We supply bench machines to small sign, gift and woodworking shops, through dealers who also stock the spares.
Customers now bring planks and panels nearly a metre long, so we need an open-frame diode laser engraver on an extended frame, about 3,000 a year.

1. It engraves 400 x 880 mm in one setting, on flat stock up to 35 mm thick.
2. It puts 10 W of light on the work, in a line no wider than 0.15 mm.
3. It works at 200 mm/s along both axes.
4. It stands on a bench within 1,250 x 700 mm, with everything that sticks out counted.
5. One person lifts it on and off the bench: 6 kg at most, without the mains adapter.
6. It runs from our 24 V adapter, which has a 5.5 x 2.5 mm barrel plug, and draws no more than 60 W.
7. It takes air at 0.3 bar from a 4 mm hose. Smoke must not reach the lenses.
8. Only someone authorised can fire the laser, and anyone can stop motion and beam with one action. Stray light at the work is screened. Users wear eyewear and stay with the machine.
9. It takes jobs by USB or Wi-Fi, runs them without a computer, and drives our roller attachment, which has one four-wire stepper motor.
10. Owners adjust it and change worn parts with hand tools. Running parts should be ordinary ones that a dealer can stock.
11. It is a middle-priced product. Cost matters, but a machine that loses its accuracy comes back to us.
12. The maker is a general light-engineering firm with machining, sheet metal, welding and assembly, and regular suppliers of castings, mouldings, profiles, springs, coatings, electronics and catalogue parts.

## Design

**What a long bed asks of a 6 kg machine**

The moving parts come to about 2 kg by estimate: 1.0 kg of gantry, 0.55 kg of carriage and 0.45 kg of laser. With the carriage at the left end of its travel, nearly nine tenths of its load and, with the Y motor there, two thirds of the gantry's rest on the left rail. That is about 15 N, which I design for. Reaching 200 mm/s in 0.1 s takes 2 kg x 2 m/s² = 4 N; with wheel drag I allow 10 N. The laser hangs 42.5 mm in front of the beam's axis and twists it with 0.45 x 9.81 x 42.5 = 190 N mm.

**The stock stays still**

A moving table needs its own length plus its stroke, at least 880 + 880 = 1,760 mm, against 1,250 mm allowed. So the gantry moves and the stock lies on the bench. The rails are 1,030 mm long: 883 mm of travel, 76 mm of gantry plate, 51 mm in front of the front stop and 20 mm behind the rear one. They stand at 520 mm centres. The beam's axis is 103 mm above the bench, and the lowest drive part between the rails clears the bench by 57 mm.

**Rails that are also the guides**

Separate linear guides would need flat seats over a metre, and their oiled tracks would lie open to the smoke. Instead the frame profile is the track: 20 x 20 mm 6063 extrusion with V-slots in two opposite faces. Twelve catalogue V-slot wheels of 24 mm, in acetal, run in the slots on ordinary 625 bearings. With tyres of our own turning, dealers would have to stock whole wheels from us. Eccentric spacers with 0.6 mm of throw set the preload. Should a make of wheel be 0.2 mm smaller across, the two sides of a profile take up 2 x 0.1 = 0.2 mm of that throw.

The section's second moment is about 7,040 mm⁴. Held only at its ends, a rail sags 15 x 1,030³ / (48 x 69,000 x 7,040) = 0.70 mm, which moves the focus. A foot at mid-length halves the span and cuts this to 0.09 mm. A rail of twice the height and section would do without that foot, but the pair would gain about 1 kg and bring the machine to about 6.2 kg, over the 6 kg allowed.

**One motor for two Y belts**

A 20-tooth GT2 pulley moves the gantry 40 mm a turn, so 200 mm/s is 300 rpm. The NEMA 17 motor holds 0.42 N m / 6.37 mm = 66 N at its rated 1.7 A, and about 47 N at the drivers' 1.2 A setting. Counting half of that at speed leaves 23 N against the 10 N needed.

A second motor on the right would add 280 g to the gantry and could fall out of step with the first. A 5 mm cross shaft weighs 80 g. With half the full torque in it, it twists 210 x 520 / (80,000 x 61) = 0.022 rad, or 0.14 mm at the belt. A rigid coupler joins it to the motor, and a flanged ball bearing carries its far end.

The belts lie teeth down in the rails' top slots, so they add no width. At each end a set screw in a slot nut presses a steel pad on five teeth. The end screws only hold the frame, so a belt is tensioned without loosening it.

The X motor is the same type, low on the carriage's rear plate, and its belt lies in the beam's bottom slot.

**Keeping the beam upright**

Gantry and carriage plates are 3 mm 5052 aluminium. The beam's core takes one M5 screw at each end, which alone would hold it upright only by friction. Two 2 mm dowels at each end hold it by shape. Under the 1 kg of carriage and laser the beam sags 0.07 mm.

**Ten watts from two diodes**

One diode gives 5.5 W. Two side by side would make two spots, so a polarising plate lays one beam on the other. A half-wave plate turns the top diode's light so that it passes while the side diode's is reflected. The top diode slides 0.2 mm in its seat until its beam runs true. The side holder rocks on an O-ring under three screws. Epoxy then fixes both.

The diodes turn 2 x (4.3 x 3 - 5.5) = 15 W into heat. The body is a finned extrusion with a 38 mm fan above the fins, and a thermistor stops the diodes at 58 °C. A window closes the lens barrel, and the air nozzle holds it in place. A red polycarbonate shield on magnets reaches to 5 mm above the focus.

**Focus by hand**

Flat stock needs one setting per job, so a motorised axis would only add mass and a driver. A 79 mm dovetail runs in a 66 mm base, and two thumb screws clamp it. Both screws bear for stock up to 42 mm thick. The laser lifts out at the top.

**Console and stop circuit**

Two extruded shells between flat end plates hold the screen, controller and sockets, and screw to the front member. The stop button breaks the 24 V feed to the motor drivers and the laser. The key is in series with the laser's feed, and a transistor passes that feed only while the controller holds it on. A third driver serves the roller.

**Fourteen cores over 880 mm**

The harness runs outside the left rail and up the motor plate, with a standing loop over the carriage for X. A drag chain would need a trough along the rail. I lay the Y slack on the bench under the left rail instead, which is lighter and less tidy. But a snag there could stop the gantry with the beam on and set the stock alight, so the chain and its trough must come before release after all; their mass and width have to be worked out.

**Processes at 3,000 a year**

- **Extrusions:** long or constant sections pay for a die, so rails, laser body, slide, middle legs and console shells are extruded and then drilled or milled.
- **Sheet:** the corner feet, four to a machine, are stamped and bent. Gantry and carriage plates are laser-cut, with their wheel and dowel holes machined afterwards for position.
- **Mouldings:** the shield and the middle feet's cups are moulded with draft.
- **Turned parts:** optics holders and nozzle are free-cutting brass.

**Assembly and service**

The carriage goes onto the beam first, then the gantry plates. The gantry runs onto the rails from the rear before the rear member and the feet close the frame. The gantry is squared, and the belts are pulled tight by their tails and clamped. Console and laser go on last. Wheels, belts and window come off with hex keys and spanners. The carriage's eccentrics are reached with the laser off.

**Check against the brief**

1. Area and stock: met by the travel between the stops, 403 and 883 mm, and by the focus, up to 42 mm. The harness's reach at the rear is to be tested.
2. 10 W and 0.15 mm: to be tested. The diodes give 11 W, so the optics may lose only 9 %. So far only the window is specified as coated. Bare, the three lenses would lose about 4 % at each of six faces and leave 11 x 0.96⁶ = 8.6 W, a miss, so they and the wave plate must be ordered coated for 455 nm. The spot is estimated at 0.1 mm.
3. 200 mm/s: met by calculation, 23 N against 10 N.
4. Bench space: to be checked with the chain and its trough. Without them the machine takes about 1,105 x 602 mm over console, motor and belt tails, which leaves them 98 mm of width.
5. Mass: estimated at about 5.2 kg without the chain and its trough, which leaves them 0.8 kg; to be weighed.
6. Supply: the socket fits. Full load is calculated at 2.5 A x 24 V = 60 W, right at the limit, and has to be measured.
7. Air and smoke: the hose fits and the window covers the lenses. The jet is to be tested.
8. Key and stop: met. How much stray light the shield absorbs is to be tested. The last 5 mm below it are open, so the eyewear is essential. That gap and the 9 x 17 mm notch round the air stub leave bystanders unscreened, which misses the brief: before release the shield needs a cover over the notch, a soft, opaque, flame-resistant skirt down to the stock, and baffled vents above it, because the fan's cooling air now leaves through the gap. The diodes' temperature, the skirt's drag on rough planks and the smoke's way out have to be tested.
9. Jobs and roller: to be tested. The controller has the ports, memory and driver, but the board's holes for the USB-C and roller sockets wait for a choice of make.
10. Service: met for belts, window and wheels. Wheels come off with hand tools, and as catalogue parts on 625 bearings they can be stocked by any dealer. Before release, samples still have to run true in our slots. The pressed and bonded optics are changed as a unit.
11. Cost: not costed; parts, tooling and assembly have to be priced for 3,000 a year. Lasting accuracy isn't shown either: wheel wear and loss of preload have to be tested over a long run.
12. Maker: the processes above suit the firm and its suppliers. Aligning and bonding the optics takes a jig and a clean, screened bench, which are still to be worked out.

The model doesn't have the changes due before release yet: it still has the harness without chain or trough, a shield with an open notch and without skirt or baffled vents, lenses and a wave plate with no coating specified, and too light a press fit for the lens barrel.

Weak spots:

- The steppers run open loop, so a stall loses position until the next homing.
- The harness slack on the bench can be snagged. Its run is estimated at 1,150 mm against 1,070 mm needed, which has to be tried.
- At the left hard stop the air elbow passes the middle leg by only 1 mm. The tolerances between them have to be added up before release.
- The lens barrel's press fit can be under 0.01 mm tight at the limits of tolerance. Nothing else holds the barrel, so it needs a tighter fit, worked out for 58 °C.

design.py (build123d, millimetres) builds the pieces and their assembly, and ends with product, the parts list, where each made piece names the folder of its shop programs. Its other words: bodies: what moves as one, the first standing still; joins: how the copies of a body hold; joints: a tree, each at 0 in the pose drawn; stops: copies that meet at the end of a range; couples: gears, screws, belts and cables; followers: pushed along until they touch; cables: drawn only; order: each copy with the way it comes from, and how far; show: about six seconds of the product at work; yearly: how many are made in a year; spec: the ratings, loads, sizes and flows of such a product; drives: what moves each axis; tools: tool points with their payload; tolerances: datums, sizes and fits that matter, by piece. Part 1 of 4:

FILE: design.py
"""Open-frame 10 W diode laser engraver with a lengthened Y axis: work area 400 x 880."""
import math

from build123d import *


UP = (Align.CENTER, Align.CENTER, Align.MIN)
DOWN = (Align.CENTER, Align.CENTER, Align.MAX)
LEAD_IN, EDGE_BREAK = 0.3, 0.5
CLEAR = {2.5: 2.9, 3: 3.4, 5: 5.5}  # ISO 273 clearance holes
PITCH = {2.5: 0.45, 3: 0.5, 5: 0.8}
SINK_D = 6.8  # countersink for ISO 10642 M3

# ---------------------------------------------------------------- frame
PROFILE = 20  # 20-series V-slot, slotted on two opposite faces
HALF = PROFILE / 2
SLOT_MOUTH, SLOT_THROAT, SLOT_LIP, SLOT_ROOM, SLOT_FLOOR = 9.2, 6.4, 1.8, 11.2, 4
SLOT_FLOOR_W = 6.2
PROFILE_WALL, PROFILE_VOID = 1.6, 10.8  # side chambers
CORE_D = 4.2
LAND = 7.5  # small screws go into the solid corners of the section
LAND_DEPTH = 6.2
RAIL_L, RAIL_X, RAIL_Z = 1030, 260, 45
RAIL_CHAMFER = 1  # clears the bend of the corner foot
RAIL_THREAD, CORE_THREAD = 11, 12
MEMBER_L = 2 * RAIL_X - PROFILE
MEMBER_Y = RAIL_L / 2 - HALF
TICK_PITCH, TICK_DEPTH = 5, 0.2  # the single millimetres are left off
TICK_LONG, TICK_SHORT = 3.5, 2
WORK_X, WORK_Y = 400, 880
HOME, OVERRUN = 2, 3  # home lies so far off the hard stop, and each axis runs so much further than the work area

PAD_T, PAD_D, PAD_HOLE = 1, 24, 6
FOOT_T, FOOT_BEND = 2.5, 1.25
FOOT_SOLE = PAD_T - RAIL_Z
FOOT_EDGE = [(-35, HALF), (-35, -HALF), (-23, -29)]  # inboard edge of the end face
FOOT_FLANGE_TOP, FOOT_FLANGE_TOE = 20, 5
FOOT_TAB_X, FOOT_TAB_Y, FOOT_TAB_D, FOOT_NECK, FOOT_TAB_HOLE = -7.5, 13, 26, 23, 5
FOOT_NUT_X = -25
BELT_WAY_W, BELT_WAY_FLOOR = 6.6, 6.5  # the belt's way out, between the end screw and the profile's face

BASE_D, BASE_H, BASE_WALL, BASE_X = 28, 8, 2, 245
BASE_SEAT, BASE_HEAD_D = 4, 5
LEG_W, LEG_T, LEG_OUT = 24, 5, 11.5  # LEG_OUT: from the rail's side to the leg's inboard face
LEG_PLATE, LEG_STEP, LEG_LEDGE = 5, 3, 4
LEG_SCREW_Y, LEG_THREAD = 6.5, 7
LEG_SOLE = PAD_T + BASE_H - RAIL_Z

# ---------------------------------------------------------------- wheels, belts and motors
TYRE_D, TYRE_W, TYRE_FLAT = 24, 10.2, 5
TYRE_BORE, TYRE_RIB_D = 15.92, 14  # 0.08 press on the 625 bearings, which also clamp the rib between them
BEARING_D, BEARING_W, AXLE_D, RACE_D, RACE_PLAY = 16, 5, 5, 8.5, 0.02
SHIM_D, SHIM_T = 8, 1
HUB = BEARING_W + SHIM_T / 2  # half the width over a wheel's bearings
PRELOAD = 0.05  # the eccentrics press each tyre so far into the slot's V
WHEEL_ROW = HALF + (TYRE_D + TYRE_FLAT - SLOT_MOUTH) / 2 - PRELOAD
BELT_WHEELS, GANTRY_WHEELS, CARRIAGE_WHEELS = 26.5, 19, 16  # half the distance in each pair
SPACER_L, SPACER_D, AXLE_HOLE = 6, 8, 5.1
ECCENTRIC_AF, ECCENTRIC_BOSS, ECCENTRIC_BOSS_L, ECCENTRIC_THROW = 10, 7.4, 2.5, 0.6
ECCENTRIC_HOLE, ECCENTRIC_NOSE = 7.5, 1
WASHER_D, WASHER_HOLE, WASHER_T = 10, 5.3, 1  # ISO 7089 M5; it bears all round an eccentric's hole, however that is turned
PLATE_T = 3
PLATE_IN = HUB + SPACER_L
PLATE_OUT = PLATE_IN + PLATE_T

BELT_W, BELT_PITCH, BELT_BACK, BELT_LAND, BELT_TIP = 6, 2, 0.38, 0.25, 0.96  # GT2, from the pitch line
BELT_TOOTH = [(-0.6, BELT_LAND), (-0.3, BELT_TIP), (0.3, BELT_TIP), (0.6, BELT_LAND)]
BELT_T = BELT_BACK + BELT_TIP
BELT_TAIL, BELT_CURL, BELT_RAMP = 12.5, 3, 5
END_WASHER_D, END_WASHER_T = 15, 1  # ISO 7093 M5
# A set screw in a slot nut presses a pad on five teeth of each belt end: 0.5 N m gives 500 N, which holds 300 N against the motor's 66
GRIP_L, GRIP_W, GRIP_T, GRIP_SQUEEZE, GRIP_AT = 10, 7, 1, 0.2, 10.5  # GRIP_AT: from the profile's end
GRIP_NUT, GRIP_COLLAR_D, GRIP_SCREW_L = (10, 10, 1.6), 6.2, 5
GRIP_Z = SLOT_FLOOR + BELT_T - GRIP_SQUEEZE
PULLEY_TEETH, PULLEY_OD, PULLEY_GROOVE = 20, 12.22, 0.75
PULLEY_D, PULLEY_HUB, PULLEY_FLANGE, PULLEY_FACE = 16, 7, 1, 7
PULLEY_L = PULLEY_HUB + 2 * PULLEY_FLANGE + PULLEY_FACE
PULLEY_MID = PULLEY_HUB + PULLEY_FLANGE + PULLEY_FACE / 2
PULLEY_R = PULLEY_TEETH * BELT_PITCH / (2 * math.pi)
PULLEY_RATIO = 360 / (PULLEY_TEETH * BELT_PITCH)  # degrees a millimetre

MOTOR_S, MOTOR_L, MOTOR_HOLES, MOTOR_PILOT = 42.3, 40, 31, 22  # NEMA 17
MOTOR_FRONT, MOTOR_REAR, MOTOR_THREAD, MOTOR_SHAFT_L, MOTOR_FLAT_L = 9, 10, 4.5, 27, 23
MOTOR_SOCKET_Z, MOTOR_SOCKET_H, PILOT_PLAY = -34, 4, 0.15
MOTOR_PLUG = (13.8, 7, 4.5)  # JST PH, 6 ways
SHAFT_D, SHAFT_FLAT, SHAFT_L = 5, 2, 520  # SHAFT_FLAT: from the axis
SHAFT_FLATS = [(2, 8), (SHAFT_L - 26, SHAFT_L - 17)]
SHAFT_START = PLATE_OUT - MOTOR_SHAFT_L - 1
COUPLER_D, COUPLER_L, COUPLER_SCREW = 14, 16, 3.5
COUPLER_START = PULLEY_MID - PULLEY_L - 0.5
END_BEARING_D, END_BEARING_W, END_FLANGE_D, END_FLANGE_T = 11, 5, 12.5, 1  # F685
END_SEAT_D, END_SCREWS = 12.7, 8.5

# ---------------------------------------------------------------- gantry and carriage
GANTRY_Y, BEAM_RISE = -15.5, 58
BEAM_Z = RAIL_Z + BEAM_RISE
BEAM_L = 2 * (RAIL_X + PLATE_IN)
PLATE_HALF = 38
GANTRY_EDGE = [(28.5, -32), (32.5, -23), (32.5, -16), (PLATE_HALF, -5), (PLATE_HALF, 25), (27.5, 41), (27.5, 59), (19, BEAM_RISE + HALF)]
PLATE_CORNER = 2
SPARE_X, SPARE_HOLE = 12.8, 3  # two plain holes flank the beam
DOWEL_D, DOWEL_L, DOWEL_OUT, DOWEL_PRESS = 2, 6, 1.8, 0.02  # two in each end of the beam keep it upright on its one screw
DOWEL_SEAT, DOWEL_PILOT = DOWEL_L - DOWEL_OUT, 1.9  # a dowel stops where the reamed length ends
DOWEL_HOLE, DOWEL_HOLE_DEPTH, DOWEL_LEAD_IN = 2.03, 2.4, 0.2  # reamed, and blind
TIE_X, TIE_ROWS, TIE_HOLE = 20.5, (48.5, 56.5), 4
VENT_PITCH, VENT_L, VENT_W, VENT_Y = 9.5, 19, 3.5, -14.5
CARRIAGE_NECK = 30
CARRIAGE_EDGE = [(23, -39), (CARRIAGE_NECK, -29), (CARRIAGE_NECK, -10), (PLATE_HALF, 4), (PLATE_HALF, 21), (24, 40)]  # y runs downward
CARRIAGE_SLOT_X, CARRIAGE_SLOT_Y, CARRIAGE_SLOT_L, CARRIAGE_SLOT_W = 4, -27, 9, 3
LOW_HEAD_D, LOW_HEAD_H, CARRIAGE_BOLT_L = 8.5, 1.5, 40
FIXED_SEAT_D, FLOAT_SEAT_D, FLOAT_HOLE = 9, 10.5, 6.6  # the upper bolts move with their eccentrics
SHAFT_RELIEF_D, ACCESS_D = 8, 7  # the X motor's screws go in through the front plate

SWITCH_PLATE_T, SWITCH_PLATE_L, SWITCH_PLATE_OUT, SWITCH_PLATE_CUT = 2.5, 20, 21.5, 7
SWITCH_HOLES, SWITCH_Y, SWITCH_SCREW_Y = 9.5, -7.8, -14  # the lever lies flat at the hard stop, past the latest point at which a switch trips
SWITCH_X = -LAND - SWITCH_HOLES / 2
SWITCH_L, SWITCH_H, SWITCH_T, SWITCH_FOOT = 19.8, 10.2, 6.4, 2.9
LEVER_HINGE, LEVER_L, LEVER_LIFT = (-8.6, 7.6), 16, 12.5
TERMINAL_X, TERMINAL_L, TAB_W, TAB_T = (-8, 0.8, 8), 6.4, 2.8, 0.5  # push-on tabs 2.8 x 0.5
RECEPTACLE = (2.2, 4.6, 11)
Y_STOP_FRONT, Y_STOP_REAR = -464, RAIL_L / 2 - FOOT_FLANGE_TOP
X_STOP_LEFT = -225
Y_RANGE = [Y_STOP_FRONT + PLATE_HALF - GANTRY_Y, Y_STOP_REAR - PLATE_HALF - GANTRY_Y]
X_RANGE = [X_STOP_LEFT + CARRIAGE_NECK, X_STOP_LEFT + CARRIAGE_NECK + WORK_X + OVERRUN]
X_SCALE_START, Y_SCALE_START = X_RANGE[0] + HOME, Y_STOP_FRONT + PLATE_HALF + HOME
STUD_D, STUD_L = 5, 5
STUD_X = X_RANGE[1] + PLATE_HALF + STUD_D / 2

# ---------------------------------------------------------------- focus slide
SLIDE_W, SLIDE_T, SLIDE_L, SLIDE_Z = 48, 6, 66, 54  # it ends under the sockets of the upper wheel bolts
SLIDE_FLOOR, SLIDE_PLAY = 1.6, 0.2
SLIDE_SCREW_X, SLIDE_SCREW_ROWS = 20, (25, 61)  # their tips pass above and below the beam
DOVETAIL_W, DOVETAIL_T, DOVETAIL_ANGLE, DOVETAIL_NECK = 34, 1.5, 60, 26
DOVETAIL_L, DOVETAIL_Z = 79, 37  # it runs down to the laser body's lower edge
DOVETAIL_H = SLIDE_T - SLIDE_FLOOR - SLIDE_PLAY
DOVETAIL_SCREW_X, DOVETAIL_SCREW_ROWS = 6, (10, 71)
FLANK = 1 / math.tan(math.radians(DOVETAIL_ANGLE))
THUMB_ROWS, THUMB_Y = (19, 36), -3.4
THUMB_L, THUMB_HEAD_D, THUMB_HEAD_H, THUMB_TIP_D = 25, 7.5, 5, 2.3
THUMB_TIP_X = DOVETAIL_NECK / 2 + (SLIDE_T + THUMB_Y + THUMB_TIP_D / 2) * FLANK
FOCUS_RANGE = [-8, 75]  # both screws clamp it over the first 42, for stock up to 42 thick; it lifts out beyond
STOP_PIN_D, STOP_PIN_L, STOP_GROOVE_W, STOP_GROOVE_DEPTH = 3, 6, 4, 1.5  # keeps the laser from dropping through
STOP_PIN_Z = BEAM_Z - SLIDE_Z
STOP_GROOVE_L = BEAM_Z - DOVETAIL_Z + STOP_PIN_D / 2 - FOCUS_RANGE[0]

# ---------------------------------------------------------------- laser module (z from the body's underside)
LASER_S, LASER_CORNER, LASER_WALL, LASER_Z = 41, 1.5, 2, 36.5
LASER_Y = GANTRY_Y - PLATE_OUT - SLIDE_T - DOVETAIL_T - LASER_S / 2
BODY_L, HOOD_L = 98, 28
SINK_CORE, SINK_WEB, SINK_POST, SINK_BORE = 20, 18, 11.5, 10.5
FIN_T, FIN_PITCH, FIN_L = 1.5, 4.25, 6
WIRE_WAY, WIRE_WAY_Y = (6, 3), 17
FAN_S, FAN_T, FAN_HOLES, FAN_FLANGE, FAN_BORE, FAN_HUB = 38, 15, 30, 3, 35.6, 20
FAN_NOTCH_X, FAN_NOTCH_W, FAN_NOTCH_Y = 9.8, 5.4, 16.2
FAN_POCKET, FAN_POCKET_R = 38.4, 3.2
POST_L, POST_D, BOARD_T, COVER_T = 8, 6, 1.6, 2.5
PILLAR_M = 3  # thread, major diameter
PILLAR_L = 8  # length
PILLAR_AF = 5.5  # width across flats
PILLAR_DEPTH = 4.0  # thread depth from each end; half of L where it runs right through
COVER_Z = BODY_L + HOOD_L - COVER_T
DRIVER_Z = COVER_Z - PILLAR_L - BOARD_T
FAN_Z = DRIVER_Z - POST_L - FAN_T
PLENUM_D, PLENUM_Z = 36.6, 79
FAN_STUD_L, FAN_STUD_IN, FAN_SCREW_DEPTH = 35, 6.5, 8.5  # fan, posts and board are threaded on four studs
COVER_S, COVER_SEAT, DRIVER_S = 38.8, 39, 36.4
COVER_LAMPS, COVER_LAMP_D = [(15, 4.5), (15, -4.5)], 2.5
HOOD_FOAM, HOOD_GAP = (3, 22, 1.5), 1  # two strips under the cover press the hood down, whatever the height of fan, posts and board
HOOD_SLOT_L, HOOD_SLOT_W, HOOD_SLOT_Z = 30, 8, 11.5
LASER_SOCKET, LASER_SOCKET_Y = (12.4, 5.8, 7), 14  # JST XH, 4 ways
LASER_PLUG = (10.6, 4.2, 9.5)
LASER_PINS = ("GND", "PWM", "GND", "VLASER")  # the laser's four cores toward +x, at both of their ends
XH_PITCH, PH_PITCH, PLUG_GRIP = 2.5, 2, 0.08
DIODE_SOCKET, DIODE_PLUG, DIODE_SOCKET_AT = (17.4, 6.1, 9), (15.6, 4.2, 9.5), (2.5, -1)  # JST XH, 6 ways, side entry, under the board
BRACKET_W, BRACKET_H, BRACKET_T, BRACKET_BEND, BRACKET_EAR, BRACKET_CORNER = 28, 18, 1, 1, 6.4, 3  # the harness is tied to it, over its plug
BRACKET_SLOT, BRACKET_SLOT_X, BRACKET_SLOT_ROWS, BRACKET_NOTCH_Y = (1.6, 3.2), 4.5, (9.5, 14.5), 16.5
SEAT_D, SEAT_PRESS, SEAT_PLAY = 12, 0.03, 0.03  # one reamed bore takes the top diode's holder and the lens barrel
HOLDER_L, HOLDER_FLANGE_D, HOLDER_FLANGE_T = 11, 24, 2
HOLDER_SCREW_R, HOLDER_SCREW_ANGLES, HOLDER_SCREW_L = 9, (90, 225, 315), 8  # unevenly spaced, so that a holder goes on one way only
DIODE_D, DIODE_T, DIODE_CAN, DIODE_PIN, DIODE_TAB = 9, 1.5, 7, 3, 0.8  # TO-5
DIODE_SEAT = 9.4  # the lit diode is slid on the seat's floor until its beam runs down the lens barrel's axis; then its epoxy sets
TAB_WAY_W, TAB_WAY_L, BOND_GAP = 1, 1.4, 0.05  # the diode's index tab sets the plane of its polarisation
CELL_D, CELL_PITCH, CELL_L, CELL_Z, CELL_THREAD, CELL_ROOM = 9, 0.5, 4, 1, 6.2, 7  # each collimator is focused in its thread
WAVE_PLATE, WAVE_SLOT = (5, 10.5, 0.5), (5.1, 0.6)  # both diodes are polarised along x; this turns the top one's to y, which the combiner passes
CROSS_Z, CROSS_SEAT_Y = 50.5, 6  # the second beam comes in from the rear
# The side holder rocks 1.6 degrees each way on an O-ring. With both diodes lit, its three screws lay its spot on the other;
# then heat-conducting epoxy sets in the gap round it
AIM_BORE, AIM_BORE_END, AIM_POCKET_D, AIM_CORD, AIM_GAP = 12.35, 4, 24.6, 1.5, 1.2
AIM_FLOOR = CROSS_SEAT_Y + HOLDER_L - HOLDER_FLANGE_T - AIM_GAP
SENSOR_D, SENSOR_L, SENSOR_HOLE, SENSOR_AT = 2.4, 5, 2.5, (6, 12.5)  # the thermistor that shuts the driver off at 58 C
BARREL_L, BARREL_SEAT, BARREL_NECK, BARREL_BORE = 30, 10, 10, 6
SPIGOT_D, SPIGOT_L = 13.95, 6
# Each diode's 40 um stripe is collimated (f 4.5), spread 4.5 times (f -6) and focused (aspheric, f 17) to 0.1 mm, 5 under the shield.
COLLIMATOR, COLLIMATOR_Z = (6.9, 1.5, 1.2), 4.15  # its flat face looks at the diode
EXPANDER_D, EXPANDER_T, EXPANDER_R, EXPANDER_Z = 5.9, 2, 4.7, 44.5
LENS_D, LENS_EDGE, LENS_CROWN, LENS_Z, LENS_SEAT = 7.9, 1.5, 0.9, 21, 8
LENS_ROOM = 0.1  # the combiner's mount is pressed home on its shoulder, and ends so far above the lens's crown
WINDOW_D, WINDOW_T = 10, 1
MOUNT_D, MOUNT_HOLE, COMBINER, COMBINER_POCKET = 11.5, 4, (5, 7, 0.7), (5.2, 8.2, 1)  # the plate lies flush in its pocket
KEY_PIN_D, KEY_PIN_L, KEY_PIN_Z, KEYWAY_W, KEYWAY_FLOOR = 3, 16, 34, 3.05, 4.3  # turns the combiner to face the side diode before the barrel's press bites
NOZZLE_D, NOZZLE_L, NOZZLE_CONE, NOZZLE_TIP = 20, 14, 7, 4
NOZZLE_SEAT, NOZZLE_ROOM, NOZZLE_ORIFICE, NOZZLE_CONE_D = 14, 8, 2.5, 15
NOZZLE_SCREW_Z, AIR_Z, NOZZLE_FLOOR = -3, -9.5, 13
STUB_AF, STUB_L, STUB_THREAD, STUB_BORE, STUB_PORT = 8, 17, 5.5, 2.5, 7  # M5 ports to ISO 16030, with thread sealant
STUB_RELIEF, STUB_RELIEF_D = 1.5, 3.9
SPOT_D, SPOT_DEPTH, COLLAR_D, COLLAR_L = 8, 1, 7.8, 1.5  # the stub's collar seats on a spot face, which takes a knock off its neck
ELBOW_D, ELBOW_AXIS, ELBOW_REACH = 10, 11.5, 19
SHIELD_H, SHIELD_WALL, SHIELD_DRAFT = 24, 1.8, 0.6
SHIELD_NOTCH_W, SHIELD_NOTCH_L, SHIELD_LUG, SHIELD_LUG_H = 9, 17, 13.3, 3.3
SHUT_OFF, NOTCH_OVER = 3, 2  # the notch's sides lean so many degrees, for the mould's halves shut on them
MAGNET_D, MAGNET_T, MAGNET_AT, MAGNET_SEAT = 3, 2, 16.3, 3.1

# ---------------------------------------------------------------- console (origin: middle of the top front edge)
CONSOLE_AT = (-90.5, -540.5, 76.5)
CONSOLE_L, CONSOLE_H, CONSOLE_TOP, CONSOLE_TILT = 235, 72.5, 30, 60
SHELL_T, END_T = 2, 2
SHELL_L = CONSOLE_L - 2 * END_T
BACK_T, BULGE_T, BULGE_S = 31.5, 36.5, 40  # _S: down the slope; _T: behind its face
LIP_S, LIP_T, LIP_LAP, SOLE_FRONT = 60.5, 1.2, 2.5, -27
PORT_D, PORT_CORE, PORT_GAP, PORT_THREAD = 5.8, 2.5, 1.2, 8
LUG_L, LUG_DROP, LUG_SCREW_X = 30, 6, 50
LUG_Y, LUG_Z = -RAIL_L / 2 - CONSOLE_AT[1], RAIL_Z - CONSOLE_AT[2]
LUG_HEAD_D, LUG_THREAD = 10, 14
BUTTON_Y, POWER_X, KEY_X, STOP_X = 14, -11, 30.5, 73.5
SMALL_PANEL_HOLE, STOP_PANEL_HOLE = 12.2, 16.25
SCREEN_X, SCREEN_S, WINDOW_L, WINDOW_W, WINDOW_R = 33, 32.25, 76.5, 52.5, 2.5
SCREEN = (84, 55, 5.5)
RIB_GAP = 90  # the screw ribs are milled away behind the screen
FOAM, FOAM_HOLE, FOAM_SQUEEZE = (76, 40, 3), (56, 22), 1
RETAINER_L, RETAINER_W, RETAINER_T, RETAINER_S = 84, 48, 1.5, 34
RETAINER_FACE = SHELL_T + SCREEN[2] + FOAM[2] - FOAM_SQUEEZE
RETAINER_POST_X, RETAINER_POST_ROWS = 24, (33, 52)
RIBBON_SLOT = (4, 24)
STANDOFF_D, BOARD_STANDOFF = 4.2, 5
MAIN_L, MAIN_W, MAIN_X, MAIN_S = 93, 54, -68.5, 33
MAIN_T = BACK_T - BOARD_STANDOFF  # the board's underside
MAIN_POST_X, MAIN_POST_ROWS = (-92, -26.5), (10.5, 55.5)
BOARD_HOLE = 3.2
SOCKET_RISE = 8
USB_A_S, USB_C_S, JACK_S, ROLLER_S = 15, 24, 36.5, 52.5
USB_A_L, USB_C_L, JACK_L, ROLLER_L = 19.4, 14.5, 15, 11
USB_A, USB_C, JACK_D, ROLLER_SIDE = (5.8, 13.2), (3.3, 9), 10.5, 8.4
SOCKET_PLAY = 0.8
# Holes for the sockets' legs, from their mouths: CUI PJ-063AH and Wuerth 614004134726
JACK_PIN, JACK_PEG, JACK_PEG_D, JACK_SLOT_W = 14, 5, 1.6, 1
JACK_SLOTS = [(JACK_PIN, 0, 3, 90), (8, 0, 2.3, 90), (7, -4.5, 2.5, 0), (7, 4.5, 2.5, 0)]  # x, y, length and turn
USB_A_PIN, USB_A_LEGS, USB_A_LEG_PITCH, USB_A_LEG_D = 12.4, 15.17, (7, 5.44), 1.5
HARNESS_X, HARNESS_S = -84, 33  # Micro-Fit, 16 ways, under the board
HARNESS_SOCKET, HARNESS_PLUG, HARNESS_PITCH = (27.7, 7.4, 10), (25, 5.6, 16), 3
EDGE_SOCKET_Y = 9.5  # two side-entry sockets at the board's right edge
PANEL_SOCKET, PANEL_PLUG = (17.4, 6.1, 9), (15.6, 4.2, 9.5)  # JST XH, 6 ways
SCREEN_SOCKET, SCREEN_PLUG = (17.9, 4.8, 7.6), (16.6, 3.4, 8)  # JST PH, 8 ways
RADIO_AT, RADIO_H = (28, -7), 3.2  # the radio module's aerial socket, on the board
AERIAL_X, AERIAL_S, AERIAL_OUT, AERIAL_D, AERIAL_L, AERIAL_HOLE = 33, 50, 10.5, 8, 83, 6.5
SMA_D, SMA_PITCH, SMA_L, SMA_FLAT, SMA_NUT_AF, SMA_NUT_T = 6.35, 0.706, 9, 2.65, 7.9, 1.8  # 1/4-36; a flat keeps the socket from turning in the wall
AERIAL_FLAT, AERIAL_THREAD = 2.75, 5.7
END_SLOT_ROWS, END_SLOT_T, END_SLOT_L, END_SLOT_W = (47, 52.5, 58), 30, 7.5, 2.5

# ---------------------------------------------------------------- harness
CORE, FINE = 1.5, 1  # AWG 22 and, for short leads, AWG 24 in PTFE
BUNDLE, STRAP_W, STRAP_T = 4 * CORE, 2.5, 1  # four ribbons of four cores; the ties' strap
FRAME_TIE_X = -211
BENCH_X, BENCH_Y = -284, -400  # where it comes down on the bench, outside the left rail
BIGHT_X, BIGHT_IN, BIGHT_OUT = (-226, -245), 22, 32  # Y's slack lies on the bench under the left rail; both legs go in behind the middle foot
BIGHT_END, BIGHT_R = Y_RANGE[1] / 2, 9
RISER_X, RISER_Y = -RAIL_X - PLATE_OUT - BUNDLE / 2, GANTRY_Y + TIE_X + TIE_HOLE / 2 - STRAP_T / 2 + BUNDLE / 2  # where it is tied to the motor plate

SIN, COS = math.sin(math.radians(CONSOLE_TILT)), math.cos(math.radians(CONSOLE_TILT))


def slope(s, t):
    """The (y, z) of a point s down the console's face and t behind it."""
    return -s * COS + t * SIN, -s * SIN - t * COS


def on_face(x, s, t):
    """A place in the console whose z looks out of the sloped face."""
    return Rot(CONSOLE_TILT, 0, 0) * Pos(x, -s, -t)


def wall_at(s):
    """How far the outside of the console's back lies behind its face."""
    return BACK_T if s < BULGE_S else BULGE_T


def square(half):
    return [(x, y) for x in (-half, half) for y in (-half, half)]


def mirrored(edge):
    """A whole outline from its right half."""
    return edge + [(-x, y) for x, y in reversed(edge)]


FRONT_PORTS = [slope(12, 6.3), slope(43.5, 6.3)]
REAR_PORTS = [(29, -5.5), (-8.5, -68)]
MAIN_POSTS = [(x, s) for s in MAIN_POST_ROWS for x in MAIN_POST_X]
RETAINER_POSTS = [(SCREEN_X + x, s) for s in RETAINER_POST_ROWS for x in (-RETAINER_POST_X, RETAINER_POST_X)]
SWITCH_RAIL_HOLES = [(-LAND, SWITCH_Y), (LAND, SWITCH_SCREW_Y)]
DOWEL_SPOTS = [(x, BEAM_RISE + LAND) for x in (-LAND, LAND)]
MOTOR_SCREWS = [(x, WHEEL_ROW + y) for x, y in square(MOTOR_HOLES / 2)]
SLIDE_SCREWS = [(x, z) for z in SLIDE_SCREW_ROWS for x in (-SLIDE_SCREW_X, SLIDE_SCREW_X)]
DOVETAIL_SCREWS = [(x, z) for z in DOVETAIL_SCREW_ROWS for x in (-DOVETAIL_SCREW_X, DOVETAIL_SCREW_X)]
SLIDE_TAPS = [(x, BEAM_Z - SLIDE_Z - z) for x, z in SLIDE_SCREWS]
HOLDER_SCREWS = [(HOLDER_SCREW_R * math.cos(math.radians(a)), HOLDER_SCREW_R * math.sin(math.radians(a))) for a in HOLDER_SCREW_ANGLES]


# ================================================================ frame
def profile_section():
    slot = [(SLOT_FLOOR_W / 2, SLOT_FLOOR), (SLOT_ROOM / 2, SLOT_FLOOR + (SLOT_ROOM - SLOT_FLOOR_W) / 2), (SLOT_ROOM / 2, HALF - SLOT_LIP),
            (SLOT_THROAT / 2, HALF - SLOT_LIP), (SLOT_THROAT / 2, HALF - (SLOT_MOUTH - SLOT_THROAT) / 2), (SLOT_MOUTH / 2, HALF)]
    knee = PROFILE_VOID / 2 + 1.2
    chamber = [(PROFILE_VOID / 2 - knee + SLOT_FLOOR, SLOT_FLOOR), (PROFILE_VOID / 2, knee), (PROFILE_VOID / 2, HALF - PROFILE_WALL)]
    with BuildSketch() as section:
        RectangleRounded(PROFILE, PROFILE, 0.5)
        Circle(CORE_D / 2, mode=Mode.SUBTRACT)
        for turn in (0, 180):
            Polygon(*mirrored(slot), align=None, rotation=turn, mode=Mode.SUBTRACT)
            Polygon(*mirrored(chamber), align=None, rotation=turn + 90, mode=Mode.SUBTRACT)
    return section.sketch


def profile_bar(length, thread):
    """A length of the profile along y, slots at top and bottom, its core tapped M5 at both ends."""
    with BuildPart() as bar:
        extrude(Plane.XZ * profile_section(), amount=length / 2, both=True)
        with Locations(Location((0, length / 2, 0), (90, 0, 0)), Location((0, -length / 2, 0), (-90, 0, 0))):
            Cylinder(5 / 2, thread, align=UP, mode=Mode.SUBTRACT)
    return bar.part


def scale_ticks(side, start, length):
    """V-grooves on the top land, running in from the edge on that side."""
    with BuildPart() as ticks:
        for first, reach in ((0, TICK_LONG), (TICK_PITCH, TICK_SHORT)):
            with BuildSketch(Plane.YZ.offset(side * HALF)):
                with Locations(*[(start + y, HALF) for y in range(first, length + 1, 2 * TICK_PITCH)]):
                    Polygon((-TICK_DEPTH, 0), (0, -TICK_DEPTH), (TICK_DEPTH, 0), align=None)
            extrude(amount=-side * reach)
    return ticks.part


def side_rail(outward):
    with BuildPart() as rail:
        add(profile_bar(RAIL_L, RAIL_THREAD))
        with Locations(*[Location((0, y, 0), (0, 90, 0)) for y in (-MEMBER_Y, MEMBER_Y)]):
            Cylinder(CLEAR[5] / 2, PROFILE, mode=Mode.SUBTRACT)
        with Locations(*[Location((outward * HALF, y, 0), (0, 0, 45)) for y in (-RAIL_L / 2, RAIL_L / 2)]):
            Box(RAIL_CHAMFER * math.sqrt(2), RAIL_CHAMFER * math.sqrt(2), PROFILE, mode=Mode.SUBTRACT)
        with Locations(*[Location((-outward * HALF, y, LAND), (0, 90 * outward, 0)) for y in (-LEG_SCREW_Y, LEG_SCREW_Y)]):
            Cylinder(2.5 / 2, LAND_DEPTH, align=UP, mode=Mode.SUBTRACT)
    return rail.part


def make_right_rail():
    return side_rail(1)


def make_left_rail():
    with BuildPart() as rail:
        add(side_rail(-1))
        with Locations(*[(x, Y_STOP_FRONT + y, HALF) for x, y in SWITCH_RAIL_HOLES]):
            Cylinder(2.5 / 2, LAND_DEPTH, align=DOWN, mode=Mode.SUBTRACT)
        add(scale_ticks(-1, Y_SCALE_START, WORK_Y), mode=Mode.SUBTRACT)
    return rail.part


def make_rear_member():
    return profile_bar(MEMBER_L, CORE_THREAD)


def make_front_member():
    with BuildPart() as member:
        add(profile_bar(MEMBER_L, CORE_THREAD))
        with Locations(*[(0, CONSOLE_AT[0] + x, HALF) for x in (-LUG_SCREW_X, LUG_SCREW_X)]):  # console screws
            CounterBoreHole(CLEAR[5] / 2, LUG_HEAD_D / 2, HALF - SLOT_FLOOR)
    return member.part


def make_beam():
    with BuildPart() as beam:
        add(profile_bar(BEAM_L, CORE_THREAD))
        with Locations(*[(x, X_STOP_LEFT + y, HALF) for x, y in SWITCH_RAIL_HOLES]):
            Cylinder(2.5 / 2, LAND_DEPTH, align=DOWN, mode=Mode.SUBTRACT)
        with Locations(Location((-HALF, STUD_X, -LAND), (0, 90, 0))):
            Cylinder(2.5 / 2, LAND_DEPTH, align=UP, mode=Mode.SUBTRACT)
        with Locations(*[Location((x, end * BEAM_L / 2, LAND), (90 * end, 0, 0)) for x in (-LAND, LAND) for end in (-1, 1)]):
            Cylinder((DOWEL_D - DOWEL_PRESS) / 2, DOWEL_SEAT, align=UP, mode=Mode.SUBTRACT)
            Cylinder(DOWEL_PILOT / 2, DOWEL_SEAT + EDGE_BREAK, align=UP, mode=Mode.SUBTRACT)
        add(scale_ticks(1, X_SCALE_START, WORK_X), mode=Mode.SUBTRACT)
    return beam.part


def end_holes(top):
    """The end screw's hole, and above it the belt's way out."""
    with BuildSketch() as holes:
        Circle(CLEAR[5] / 2)
        with Locations((0, BELT_WAY_FLOOR)):
            RectangleRounded(BELT_WAY_W, top - BELT_WAY_FLOOR, 0.4, align=(Align.CENTER, Align.MIN))
    return holes.sketch


def foot_face():
    """The flat of the corner foot that lies on the rail's end."""
    outer, knee, neck = HALF - FOOT_BEND, FOOT_SOLE + FOOT_T + FOOT_BEND, FOOT_TAB_X + FOOT_NECK / 2
    with BuildSketch() as face:
        Polygon(*FOOT_EDGE, (neck - FOOT_NECK, knee), (neck, knee), (neck, FOOT_SOLE), (outer, FOOT_SOLE), (outer, HALF), align=None)
        fillet([v for v in face.vertices() if v.X < neck - FOOT_NECK - 1], PLATE_CORNER)
        with Locations((neck + FOOT_T / 2, FOOT_SOLE)):
            SlotCenterToCenter(2 * (knee - FOOT_SOLE), FOOT_T, rotation=90, mode=Mode.SUBTRACT)  # bend relief
        add(end_holes(PROFILE), mode=Mode.SUBTRACT)
        with Locations((FOOT_NUT_X, 0)):
            Circle(CLEAR[5] / 2, mode=Mode.SUBTRACT)
    return face.sketch


def foot_flange():
    """The flange on the rail's side; x runs along the rail."""
    with BuildSketch() as flange:
        Polygon((FOOT_BEND, HALF), (FOOT_BEND, FOOT_SOLE), (FOOT_FLANGE_TOE, FOOT_SOLE), (FOOT_FLANGE_TOP, -HALF), (FOOT_FLANGE_TOP, HALF), align=None)
        fillet([v for v in flange.vertices() if v.X > FOOT_BEND + 1], PLATE_CORNER)
        with Locations((HALF, 0)):
            Circle(CLEAR[5] / 2, mode=Mode.SUBTRACT)
    return flange.sketch


def foot_sole():
    with BuildSketch() as sole:
        with Locations((FOOT_TAB_X, FOOT_TAB_Y)):
            Circle(FOOT_TAB_D / 2)
            Rectangle(FOOT_NECK, FOOT_TAB_Y, align=(Align.CENTER, Align.MAX))
            Circle(FOOT_TAB_HOLE / 2, mode=Mode.SUBTRACT)
        split(bisect_by=Plane.XZ.offset(-FOOT_BEND), keep=Keep.BOTTOM)
    return sole.sketch


def foot_bend(turn):
    with BuildSketch() as bend:
        Circle(FOOT_BEND + FOOT_T)
        Circle(FOOT_BEND, mode=Mode.SUBTRACT)
        Rectangle(HALF, HALF, rotation=turn, align=(Align.MIN, Align.MIN), mode=Mode.INTERSECT)
    return bend.sketch


def make_right_foot():
    with BuildPart() as foot:
        extrude(Plane.XZ * foot_face(), amount=FOOT_T)
        extrude(Plane.YZ.offset(HALF) * foot_flange(), amount=FOOT_T)
        extrude(Plane.XY.offset(FOOT_SOLE) * foot_sole(), amount=FOOT_T)
        extrude(Pos(HALF - FOOT_BEND, FOOT_BEND, FOOT_SOLE) * foot_bend(-90), amount=HALF - FOOT_SOLE)
        extrude(Pos(FOOT_TAB_X - FOOT_NECK / 2, FOOT_BEND, FOOT_SOLE + FOOT_T + FOOT_BEND) * (Plane.YZ * foot_bend(180)), amount=FOOT_NECK)
    return foot.part


def make_left_foot():
    with BuildPart() as foot:
        add(mirror(make_right_foot(), about=Plane.YZ, mode=Mode.PRIVATE))
    return foot.part


def make_pad():
    with BuildPart() as pad:
        with BuildSketch():
            Circle(PAD_D / 2)
            Circle(PAD_HOLE / 2, mode=Mode.SUBTRACT)
        extrude(amount=PAD_T)
    return pad.part


def leg_section():
    """x runs outward from the rail's inner side, y up from the rail's centre. It stands clear of the lower wheels."""
    shelf = -HALF - LEG_LEDGE
    with BuildSketch() as section:
        Polygon((-LEG_OUT, LEG_SOLE), (LEG_T - LEG_OUT, LEG_SOLE), (LEG_T - LEG_OUT, shelf), (LEG_LEDGE, shelf), (LEG_LEDGE, -HALF), (0, -HALF), (0, HALF), (-LEG_PLATE, HALF),
                (-LEG_PLATE, 0), (LEG_STEP - LEG_OUT, 0), (LEG_STEP - LEG_OUT, -LEG_STEP), (-LEG_OUT, -LEG_STEP), align=None)
        fillet([v for v in section.vertices() if v.Y > LEG_SOLE + 1], 0.4)
    return section.sketch


def make_middle_leg():
    with BuildPart() as leg:
        extrude(Plane.XZ * leg_section(), amount=LEG_W / 2, both=True)
        with Locations(*[Location((0, y, LAND), (0, -90, 0)) for y in (-LEG_SCREW_Y, LEG_SCREW_Y)]):
            Cylinder(CLEAR[2.5] / 2, LEG_PLATE, align=UP, mode=Mode.SUBTRACT)
        with Locations(*[(LEG_T / 2 - LEG_OUT, y, LEG_SOLE) for y in (-LEG_SCREW_Y, LEG_SCREW_Y)]):
            Cylinder(2.5 / 2, LEG_THREAD, align=UP, mode=Mode.SUBTRACT)
    return leg.part


BASE_SCREWS = [(RAIL_X - HALF - LEG_OUT + LEG_T / 2 - BASE_X, y) for y in (-LEG_SCREW_Y, LEG_SCREW_Y)]


def base_skin():
    with BuildPart() as skin:
        with BuildSketch():
            Circle(BASE_D / 2)
        extrude(amount=BASE_H, taper=1)
        fillet(skin.edges().sort_by(Axis.Z)[-1], 1)
    return skin.part


def make_middle_base():
    """A moulded cup, open below; z = 0 is its rim."""
    with BuildPart() as base:
        add(base_skin())
        with BuildSketch():
            Circle(BASE_D / 2 - BASE_WALL - 0.5)
        extrude(amount=BASE_H - BASE_WALL, taper=1, mode=Mode.SUBTRACT)
        fillet(base.edges(Select.LAST).sort_by(Axis.Z)[-1], 0.4)
        with BuildSketch(Plane.XY.offset(BASE_H - BASE_WALL)):
            with Locations(*BASE_SCREWS):
                Circle(BASE_HEAD_D / 2 + 0.3)
        extrude(amount=BASE_WALL - BASE_SEAT, taper=1)
        fillet(base.edges(Select.LAST).group_by(Axis.Z)[-1], 0.4)
        with Locations(*BASE_SCREWS):
            Cylinder(CLEAR[2.5] / 2, BASE_H, align=UP, mode=Mode.SUBTRACT)
    return base.part


def make_base_pad():
    with BuildPart() as pad:
        with BuildSketch():
            Circle(BASE_D / 2 - 0.5)
        extrude(amount=PAD_T)
    return pad.part


def make_switch_plate():
    """y = 0 is the edge that stops the axis; it overhangs the profile toward -x."""
    with BuildPart() as plate:
        with BuildSketch() as outline:
            Polygon((HALF, 0), (-SWITCH_PLATE_OUT, 0), (-SWITCH_PLATE_OUT, SWITCH_PLATE_CUT - SWITCH_PLATE_L), (-HALF, -SWITCH_PLATE_L), (HALF, -SWITCH_PLATE_L), align=None)
            fillet(outline.vertices(), 1.5)
            with Locations(*SWITCH_RAIL_HOLES):
                Circle(CLEAR[2.5] / 2, mode=Mode.SUBTRACT)
            with Locations((-LAND - SWITCH_HOLES, SWITCH_Y)):
                Circle(2.5 / 2, mode=Mode.SUBTRACT)
        extrude(amount=SWITCH_PLATE_T)
    return plate.part


# ================================================================ wheels and drives
def make_tyre():
    """A catalogue V-slot wheel, without its bearings."""
    flank = (TYRE_W - TYRE_FLAT) / 2
    with BuildPart() as tyre:
        with BuildSketch(Plane.XZ):
            Polygon((TYRE_RIB_D / 2, 0), (TYRE_D / 2, 0), (TYRE_D / 2, TYRE_FLAT / 2), (TYRE_D / 2 - flank, TYRE_W / 2), (TYRE_BORE / 2 + LEAD_IN, TYRE_W / 2),
                    (TYRE_BORE / 2, TYRE_W / 2 - LEAD_IN), (TYRE_BORE / 2, SHIM_T / 2), (TYRE_RIB_D / 2, SHIM_T / 2), align=None)
            mirror(about=Plane.XZ)
        revolve(axis=Axis.Z)
    return tyre.part


def sleeve(outside, bore, length, edge=0):
    with BuildPart() as ring:
        Cylinder(outside / 2, length, align=UP)
        if edge:
            chamfer(ring.edges().filter_by(GeomType.CIRCLE), edge)
        Cylinder(bore / 2, length, align=UP, mode=Mode.SUBTRACT)
    return ring.part


def make_spacer():
    return sleeve(SPACER_D, AXLE_HOLE, SPACER_L, LEAD_IN)


def make_eccentric():
    """z = 0 bears on the plate; the boss below it turns in the plate, and the bore lies off its axis."""
    with BuildPart() as spacer:
        with BuildSketch():
            RegularPolygon(ECCENTRIC_AF / 2, 6, major_radius=False)
        extrude(amount=SPACER_L - ECCENTRIC_NOSE)
        Cylinder(ECCENTRIC_BOSS / 2, SPACER_L, align=UP)  # touches the bearing's inner ring only
        Cylinder(ECCENTRIC_BOSS / 2, ECCENTRIC_BOSS_L, align=DOWN)
        chamfer(spacer.edges().sort_by(Axis.Z)[0], LEAD_IN)
        with Locations((ECCENTRIC_THROW, 0, 0)):
            Cylinder(AXLE_HOLE / 2, 3 * SPACER_L, mode=Mode.SUBTRACT)
    return spacer.part


def make_cross_shaft():
    with BuildPart() as shaft:
        Cylinder(SHAFT_D / 2, SHAFT_L, align=UP)
        chamfer(shaft.edges().filter_by(GeomType.CIRCLE), LEAD_IN)
        for start, end in SHAFT_FLATS:
            with Locations((0, SHAFT_FLAT, start)):
                Box(SHAFT_D, SHAFT_D, end - start, align=(Align.CENTER, Align.MIN, Align.MIN), mode=Mode.SUBTRACT)
    return shaft.part


def make_coupler():
    with BuildPart() as coupler:
        Cylinder(COUPLER_D / 2, COUPLER_L, align=UP)
        Cylinder(SHAFT_D / 2, COUPLER_L, align=UP, mode=Mode.SUBTRACT)
        chamfer(coupler.edges().filter_by(GeomType.CIRCLE), LEAD_IN)
        with Locations(*[Location((0, 0, z), (-90, 0, 0)) for z in (COUPLER_SCREW, COUPLER_L - COUPLER_SCREW)]):
            Cylinder(3 / 2, COUPLER_D, align=UP, mode=Mode.SUBTRACT)
    return coupler.part


def make_belt_pad():
    with BuildPart() as pad:
        with BuildSketch():
            RectangleRounded(GRIP_L, GRIP_W, 1)
        extrude(amount=GRIP_T)
    return pad.part


def wheel_spots(spread):
    """The two belt wheels, then the two on eccentrics, about the middle of the profile."""
    return [(-BELT_WHEELS, WHEEL_ROW), (BELT_WHEELS, WHEEL_ROW), (-spread, -WHEEL_ROW), (spread, -WHEEL_ROW)]


def eccentric_spots(spread):
    return [(side * (spread + ECCENTRIC_THROW), -WHEEL_ROW) for side in (-1, 1)]


def gantry_blank():
    """What the laser cuts of a gantry plate."""
    with BuildSketch() as blank:
        Polygon(*mirrored(GANTRY_EDGE), align=None)
        fillet(blank.vertices(), PLATE_CORNER)
        with Locations(Location((0, BEAM_RISE), 180)):
            add(end_holes(HALF), mode=Mode.SUBTRACT)
        with Locations(*[(x, y) for x in (-TIE_X, TIE_X) for y in TIE_ROWS]):
            Circle(TIE_HOLE / 2, mode=Mode.SUBTRACT)
        with Locations((-SPARE_X, BEAM_RISE), (SPARE_X, BEAM_RISE)):
            Circle(SPARE_HOLE / 2, mode=Mode.SUBTRACT)
        with Locations((0, VENT_Y)):
            with GridLocations(VENT_PITCH, 0, 3, 1):
                SlotOverall(VENT_L, VENT_W, rotation=90, mode=Mode.SUBTRACT)
    return blank.sketch


def wheel_plate(blank, spread):
    """A plate with its wheel holes; z = 0 is the side toward the wheels."""
    with BuildPart() as plate:
        extrude(blank, amount=PLATE_T)
        with Locations(*wheel_spots(spread)[:2]):
            Hole(AXLE_HOLE / 2)
        with Locations(*eccentric_spots(spread)):
            Hole(ECCENTRIC_HOLE / 2)
    return plate.part


def motor_holes():
    with BuildPart() as holes:
        with Locations((0, WHEEL_ROW)):
            Cylinder(MOTOR_PILOT / 2 + PILOT_PLAY, PLATE_T, align=UP)
        with Locations(*MOTOR_SCREWS):
            Cylinder(CLEAR[3] / 2, PLATE_T, align=UP)
            Cone(SINK_D / 2, CLEAR[3] / 2, (SINK_D - CLEAR[3]) / 2, align=UP)
    return holes.part


def dowel_holes():
    with BuildPart() as holes:
        with Locations(*DOWEL_SPOTS):
            Cylinder(DOWEL_HOLE / 2, DOWEL_HOLE_DEPTH, align=UP)
            Cone(DOWEL_HOLE / 2 + DOWEL_LEAD_IN, DOWEL_HOLE / 2, DOWEL_LEAD_IN, align=UP)
    return holes.part


def make_motor_plate():
    with BuildPart() as plate:
        add(wheel_plate(gantry_blank(), GANTRY_WHEELS))
        add(motor_holes(), mode=Mode.SUBTRACT)
        add(dowel_holes(), mode=Mode.SUBTRACT)
    return plate.part


def make_bearing_plate():
    with BuildPart() as plate:
        add(wheel_plate(gantry_blank(), GANTRY_WHEELS))
        with Locations((0, WHEEL_ROW, PLATE_T)):
            CounterBoreHole(END_BEARING_D / 2, END_SEAT_D / 2, END_FLANGE_T)
        with Locations((-END_SCREWS, WHEEL_ROW), (END_SCREWS, WHEEL_ROW)):
            Hole(3 / 2)
        add(dowel_holes(), mode=Mode.SUBTRACT)
    return plate.part


def carriage_blank(slots):
    with BuildSketch() as blank:
        Polygon(*mirrored(CARRIAGE_EDGE), align=None)
        fillet(blank.vertices(), PLATE_CORNER)
        if slots:
            with Locations((-CARRIAGE_SLOT_X, CARRIAGE_SLOT_Y), (CARRIAGE_SLOT_X, CARRIAGE_SLOT_Y)):
                SlotOverall(CARRIAGE_SLOT_L, CARRIAGE_SLOT_W, rotation=90, mode=Mode.SUBTRACT)
    return blank.sketch


def make_carriage_rear():
    with BuildPart() as plate:
        add(wheel_plate(carriage_blank(True), CARRIAGE_WHEELS))
        add(motor_holes(), mode=Mode.SUBTRACT)
    return plate.part


def make_carriage_front():
    """z = 0 is the side toward the wheels; the bolt heads lie sunk under the slide."""
    spots = [(x, y, PLATE_T) for x, y in wheel_spots(CARRIAGE_WHEELS)]
    with BuildPart() as plate:
        extrude(carriage_blank(False), amount=PLATE_T)
        with Locations(*spots[:2]):
            CounterBoreHole(AXLE_HOLE / 2, FIXED_SEAT_D / 2, LOW_HEAD_H)
        with Locations(*spots[2:]):
            CounterBoreHole(FLOAT_HOLE / 2, FLOAT_SEAT_D / 2, LOW_HEAD_H)
        with Locations((0, WHEEL_ROW)):
            Hole(SHAFT_RELIEF_D / 2)
        with Locations(*MOTOR_SCREWS):
            Hole(ACCESS_D / 2)
        with Locations(*SLIDE_TAPS):
            Hole(3 / 2)
        Hole((STOP_PIN_D - SEAT_PRESS) / 2)
    return plate.part


# ================================================================ focus slide
def slide_section():
    mouth, depth = DOVETAIL_NECK / 2 + SLIDE_PLAY, SLIDE_T - SLIDE_FLOOR
    with BuildSketch() as section:
        with Locations((0, -SLIDE_T / 2)):
            RectangleRounded(SLIDE_W, SLIDE_T, 0.6)
        Polygon(*mirrored([(mouth, -SLIDE_T), (mouth + depth * FLANK, -SLIDE_FLOOR)]), align=None, mode=Mode.SUBTRACT)
    return section.sketch

def make_slide_base():
    """y = 0 lies on the carriage."""
    with BuildPart() as base:
        extrude(slide_section(), amount=SLIDE_L)
        with Locations(*[Location((x, -SLIDE_T, z), (90, 0, 0)) for x, z in SLIDE_SCREWS]):
            CounterSinkHole(CLEAR[3] / 2, SINK_D / 2, counter_sink_angle=90)
        with Locations(*[Location((0, THUMB_Y, z), (0, 90, 0)) for z in THUMB_ROWS]):
            Cylinder(3 / 2, SLIDE_W, align=UP, mode=Mode.SUBTRACT)
        with Locations(Location((0, 0, STOP_PIN_Z), (90, 0, 0))):
            Hole(STOP_PIN_D / 2 + 0.05)
    return base.part


def dovetail_section():
    neck = DOVETAIL_NECK / 2
    with BuildSketch() as section:
        Polygon(*mirrored([(DOVETAIL_W / 2, 0), (DOVETAIL_W / 2, DOVETAIL_T), (neck, DOVETAIL_T), (neck + DOVETAIL_H * FLANK, DOVETAIL_T + DOVETAIL_H)]), align=None)
    return section.sketch


def make_dovetail():
    """y = 0 lies on the laser's back."""
    with BuildPart() as bar:
        extrude(dovetail_section(), amount=DOVETAIL_L)
        with Locations(*[Location((x, DOVETAIL_T + DOVETAIL_H, z), (-90, 0, 0)) for x, z in DOVETAIL_SCREWS]):
            CounterSinkHole(CLEAR[3] / 2, SINK_D / 2, counter_sink_angle=90)
        with BuildSketch(Plane.XZ.offset(-DOVETAIL_T - DOVETAIL_H)):
            SlotOverall(2 * STOP_GROOVE_L, STOP_GROOVE_W, rotation=90)
        extrude(amount=STOP_GROOVE_DEPTH, mode=Mode.SUBTRACT)
    return bar.part


# ================================================================ laser module
BODY_TAPS = [(x, DOVETAIL_Z - LASER_Z + z) for x, z in DOVETAIL_SCREWS]
BODY_TAP_DEPTH = 6.5
TOP_TAP_DEPTH = HOLDER_SCREW_L - HOLDER_FLANGE_T + 1.5
SIDE_TAP_DEPTH = TOP_TAP_DEPTH - AIM_GAP


def body_section():
    """A finned core, tied to the rear wall by a web and to the front wall by a rib; the fan's air runs down between the fins."""
    inside = LASER_S - 2 * LASER_WALL
    with BuildSketch() as air:
        Rectangle(inside, inside)
        Rectangle(SINK_CORE, SINK_CORE, mode=Mode.SUBTRACT)
        Rectangle(SINK_WEB, inside, align=(Align.CENTER, Align.MIN), mode=Mode.SUBTRACT)
        Rectangle(LASER_WALL, inside, mode=Mode.SUBTRACT)
        with Locations(*square(inside / 2)):
            RectangleRounded(inside - 2 * SINK_POST, inside - 2 * SINK_POST, 2, mode=Mode.SUBTRACT)
        with GridLocations(0, FIN_PITCH, 1, 5):
            SlotOverall(SINK_CORE + 2 * FIN_L, FIN_T, mode=Mode.SUBTRACT)
        with GridLocations(FIN_PITCH, 0, 5, 1):
            SlotOverall(SINK_CORE + 2 * FIN_L, FIN_T, rotation=90, mode=Mode.SUBTRACT)
    with BuildSketch() as section:
        RectangleRounded(LASER_S, LASER_S, LASER_CORNER)
        add(air.sketch, mode=Mode.SUBTRACT)
        Circle(SINK_BORE / 2, mode=Mode.SUBTRACT)
        with Locations((0, WIRE_WAY_Y)):
            SlotOverall(*WIRE_WAY, mode=Mode.SUBTRACT)
    return section.sketch


def make_laser_body():
    with BuildPart() as body:
        extrude(body_section(), amount=BODY_L)
        with BuildSketch(Plane.XY.offset(FAN_Z)):
            RectangleRounded(FAN_POCKET, FAN_POCKET, FAN_POCKET_R)
        extrude(amount=BODY_L - FAN_Z, mode=Mode.SUBTRACT)
        with Locations((0, 0, PLENUM_Z)):
            Cylinder(PLENUM_D / 2, BODY_L, align=UP, mode=Mode.SUBTRACT)
            Cone(SEAT_D / 2, SEAT_D / 2 + LEAD_IN, LEAD_IN, align=DOWN, mode=Mode.SUBTRACT)
            with Locations(*HOLDER_SCREWS):
                Cylinder(2.5 / 2, TOP_TAP_DEPTH, align=DOWN, mode=Mode.SUBTRACT)
            with Locations(SENSOR_AT):
                Cylinder(SENSOR_HOLE / 2, SENSOR_L, align=DOWN, mode=Mode.SUBTRACT)
        with Locations(*[(x, y, FAN_Z) for x, y in square(FAN_HOLES / 2)]):
            Cylinder(3 / 2, FAN_SCREW_DEPTH, align=DOWN, mode=Mode.SUBTRACT)
        Cylinder(SEAT_D / 2, BODY_L, align=UP, mode=Mode.SUBTRACT)
        Cone(SEAT_D / 2 + LEAD_IN, SEAT_D / 2, LEAD_IN, align=UP, mode=Mode.SUBTRACT)
        with Locations(*square(MAGNET_AT)):
            Cylinder(MAGNET_SEAT / 2, MAGNET_T, align=UP, mode=Mode.SUBTRACT)
        with Locations(Location((0, AIM_FLOOR, CROSS_Z), (-90, 0, 0))):
            Cylinder(AIM_POCKET_D / 2, LASER_S, align=UP, mode=Mode.SUBTRACT)
            Cylinder(AIM_BORE / 2, AIM_FLOOR - AIM_BORE_END, align=DOWN, mode=Mode.SUBTRACT)
            with Locations(*HOLDER_SCREWS):
                Cylinder(2.5 / 2, SIDE_TAP_DEPTH, align=DOWN, mode=Mode.SUBTRACT)
        with Locations(Location((0, LASER_S / 2, KEY_PIN_Z), (90, 0, 0))):
            Cylinder((KEY_PIN_D - SEAT_PRESS) / 2, LASER_S / 2, align=UP, mode=Mode.SUBTRACT)
            Cone(KEY_PIN_D / 2 + LEAD_IN, KEY_PIN_D / 2 - LEAD_IN, 2 * LEAD_IN, align=UP, mode=Mode.SUBTRACT)
        with Locations(*[Location((x, LASER_S / 2, z), (90, 0, 0)) for x, z in BODY_TAPS]):
            Cylinder(3 / 2, BODY_TAP_DEPTH, align=UP, mode=Mode.SUBTRACT)
    return body.part


def hood_section():
    with BuildSketch() as section:
        RectangleRounded(LASER_S, LASER_S, LASER_CORNER)
        RectangleRounded(LASER_S - 2 * LASER_WALL, LASER_S - 2 * LASER_WALL, FAN_POCKET_R, mode=Mode.SUBTRACT)
    return section.sketch


HOOD_POCKET = FAN_Z + FAN_T + 0.3 - BODY_L


def make_hood():
    with BuildPart() as hood:
        extrude(hood_section(), amount=HOOD_L)
        with BuildSketch():
            RectangleRounded(FAN_POCKET, FAN_POCKET, FAN_POCKET_R)
        extrude(amount=HOOD_POCKET, mode=Mode.SUBTRACT)
        with BuildSketch(Plane.XY.offset(HOOD_L)):
            RectangleRounded(COVER_SEAT, COVER_SEAT, FAN_POCKET_R)
        extrude(amount=-COVER_T - HOOD_GAP, mode=Mode.SUBTRACT)
        for side in (Plane.XZ, Plane.YZ):
            with BuildSketch(side):
                with Locations((0, HOOD_SLOT_Z)):
                    SlotOverall(HOOD_SLOT_L, HOOD_SLOT_W)
            extrude(amount=LASER_S, both=True, mode=Mode.SUBTRACT)
    return hood.part


def make_cover():
    with BuildPart() as cover:
        with BuildSketch():
            RectangleRounded(COVER_S, COVER_S, FAN_POCKET_R)
            with Locations(*square(FAN_HOLES / 2)):
                Circle(BOARD_HOLE / 2, mode=Mode.SUBTRACT)
            with Locations(*COVER_LAMPS):
                Circle(COVER_LAMP_D / 2, mode=Mode.SUBTRACT)
            with Locations((0, LASER_SOCKET_Y - LASER_SOCKET[1] / 2)):
                RectangleRounded(LASER_SOCKET[0], LASER_SOCKET[0], 1, align=(Align.CENTER, Align.MIN), mode=Mode.SUBTRACT)
        extrude(amount=COVER_T)
    return cover.part


BRACKET_KNEE = LASER_S / 2 - BRACKET_T - BRACKET_BEND


def bracket_foot():
    """It lies under the cover's two rear screws, and is notched for the plug."""
    with BuildSketch() as foot:
        with Locations((0, FAN_HOLES / 2)):
            SlotCenterToCenter(FAN_HOLES, BRACKET_EAR)
            Rectangle(BRACKET_W, BRACKET_KNEE - FAN_HOLES / 2, align=(Align.CENTER, Align.MIN))
            with GridLocations(FAN_HOLES, 0, 2, 1):
                Circle(BOARD_HOLE / 2, mode=Mode.SUBTRACT)
        with Locations((0, BRACKET_NOTCH_Y)):
            RectangleRounded(LASER_SOCKET[0], LASER_SOCKET[0], 1, align=(Align.CENTER, Align.MAX), mode=Mode.SUBTRACT)
    return foot.sketch


def bracket_upright():
    """y runs up from the cover."""
    with BuildSketch() as upright:
        with Locations((0, BRACKET_H)):
            Rectangle(BRACKET_W, BRACKET_H - BRACKET_T - BRACKET_BEND, align=(Align.CENTER, Align.MAX))
        fillet(upright.vertices().group_by(Axis.Y)[-1], BRACKET_CORNER)
        with Locations(*[(x, z) for x in (-BRACKET_SLOT_X, BRACKET_SLOT_X) for z in BRACKET_SLOT_ROWS]):
            RectangleRounded(*BRACKET_SLOT, 0.4, mode=Mode.SUBTRACT)
    return upright.sketch


def make_cable_bracket():
    """z = 0 lies on the cover, about the laser's axis."""
    with BuildPart() as bracket:
        extrude(bracket_foot(), amount=BRACKET_T)
        extrude(Plane.XZ.offset(-LASER_S / 2) * bracket_upright(), amount=BRACKET_T)
        with BuildSketch(Plane.YZ):
            with Locations((BRACKET_KNEE, BRACKET_T + BRACKET_BEND)):
                Circle(BRACKET_BEND + BRACKET_T)
                Circle(BRACKET_BEND, mode=Mode.SUBTRACT)
                Rectangle(HALF, HALF, align=(Align.MIN, Align.MAX), mode=Mode.INTERSECT)
        extrude(amount=BRACKET_W / 2, both=True)
    return bracket.part


def make_driver_board():
    with BuildPart() as board:
        with BuildSketch():
            RectangleRounded(DRIVER_S, DRIVER_S, 3)
            with Locations(*square(FAN_HOLES / 2)):
                Circle(BOARD_HOLE / 2, mode=Mode.SUBTRACT)
        extrude(amount=BOARD_T)
    return board.part
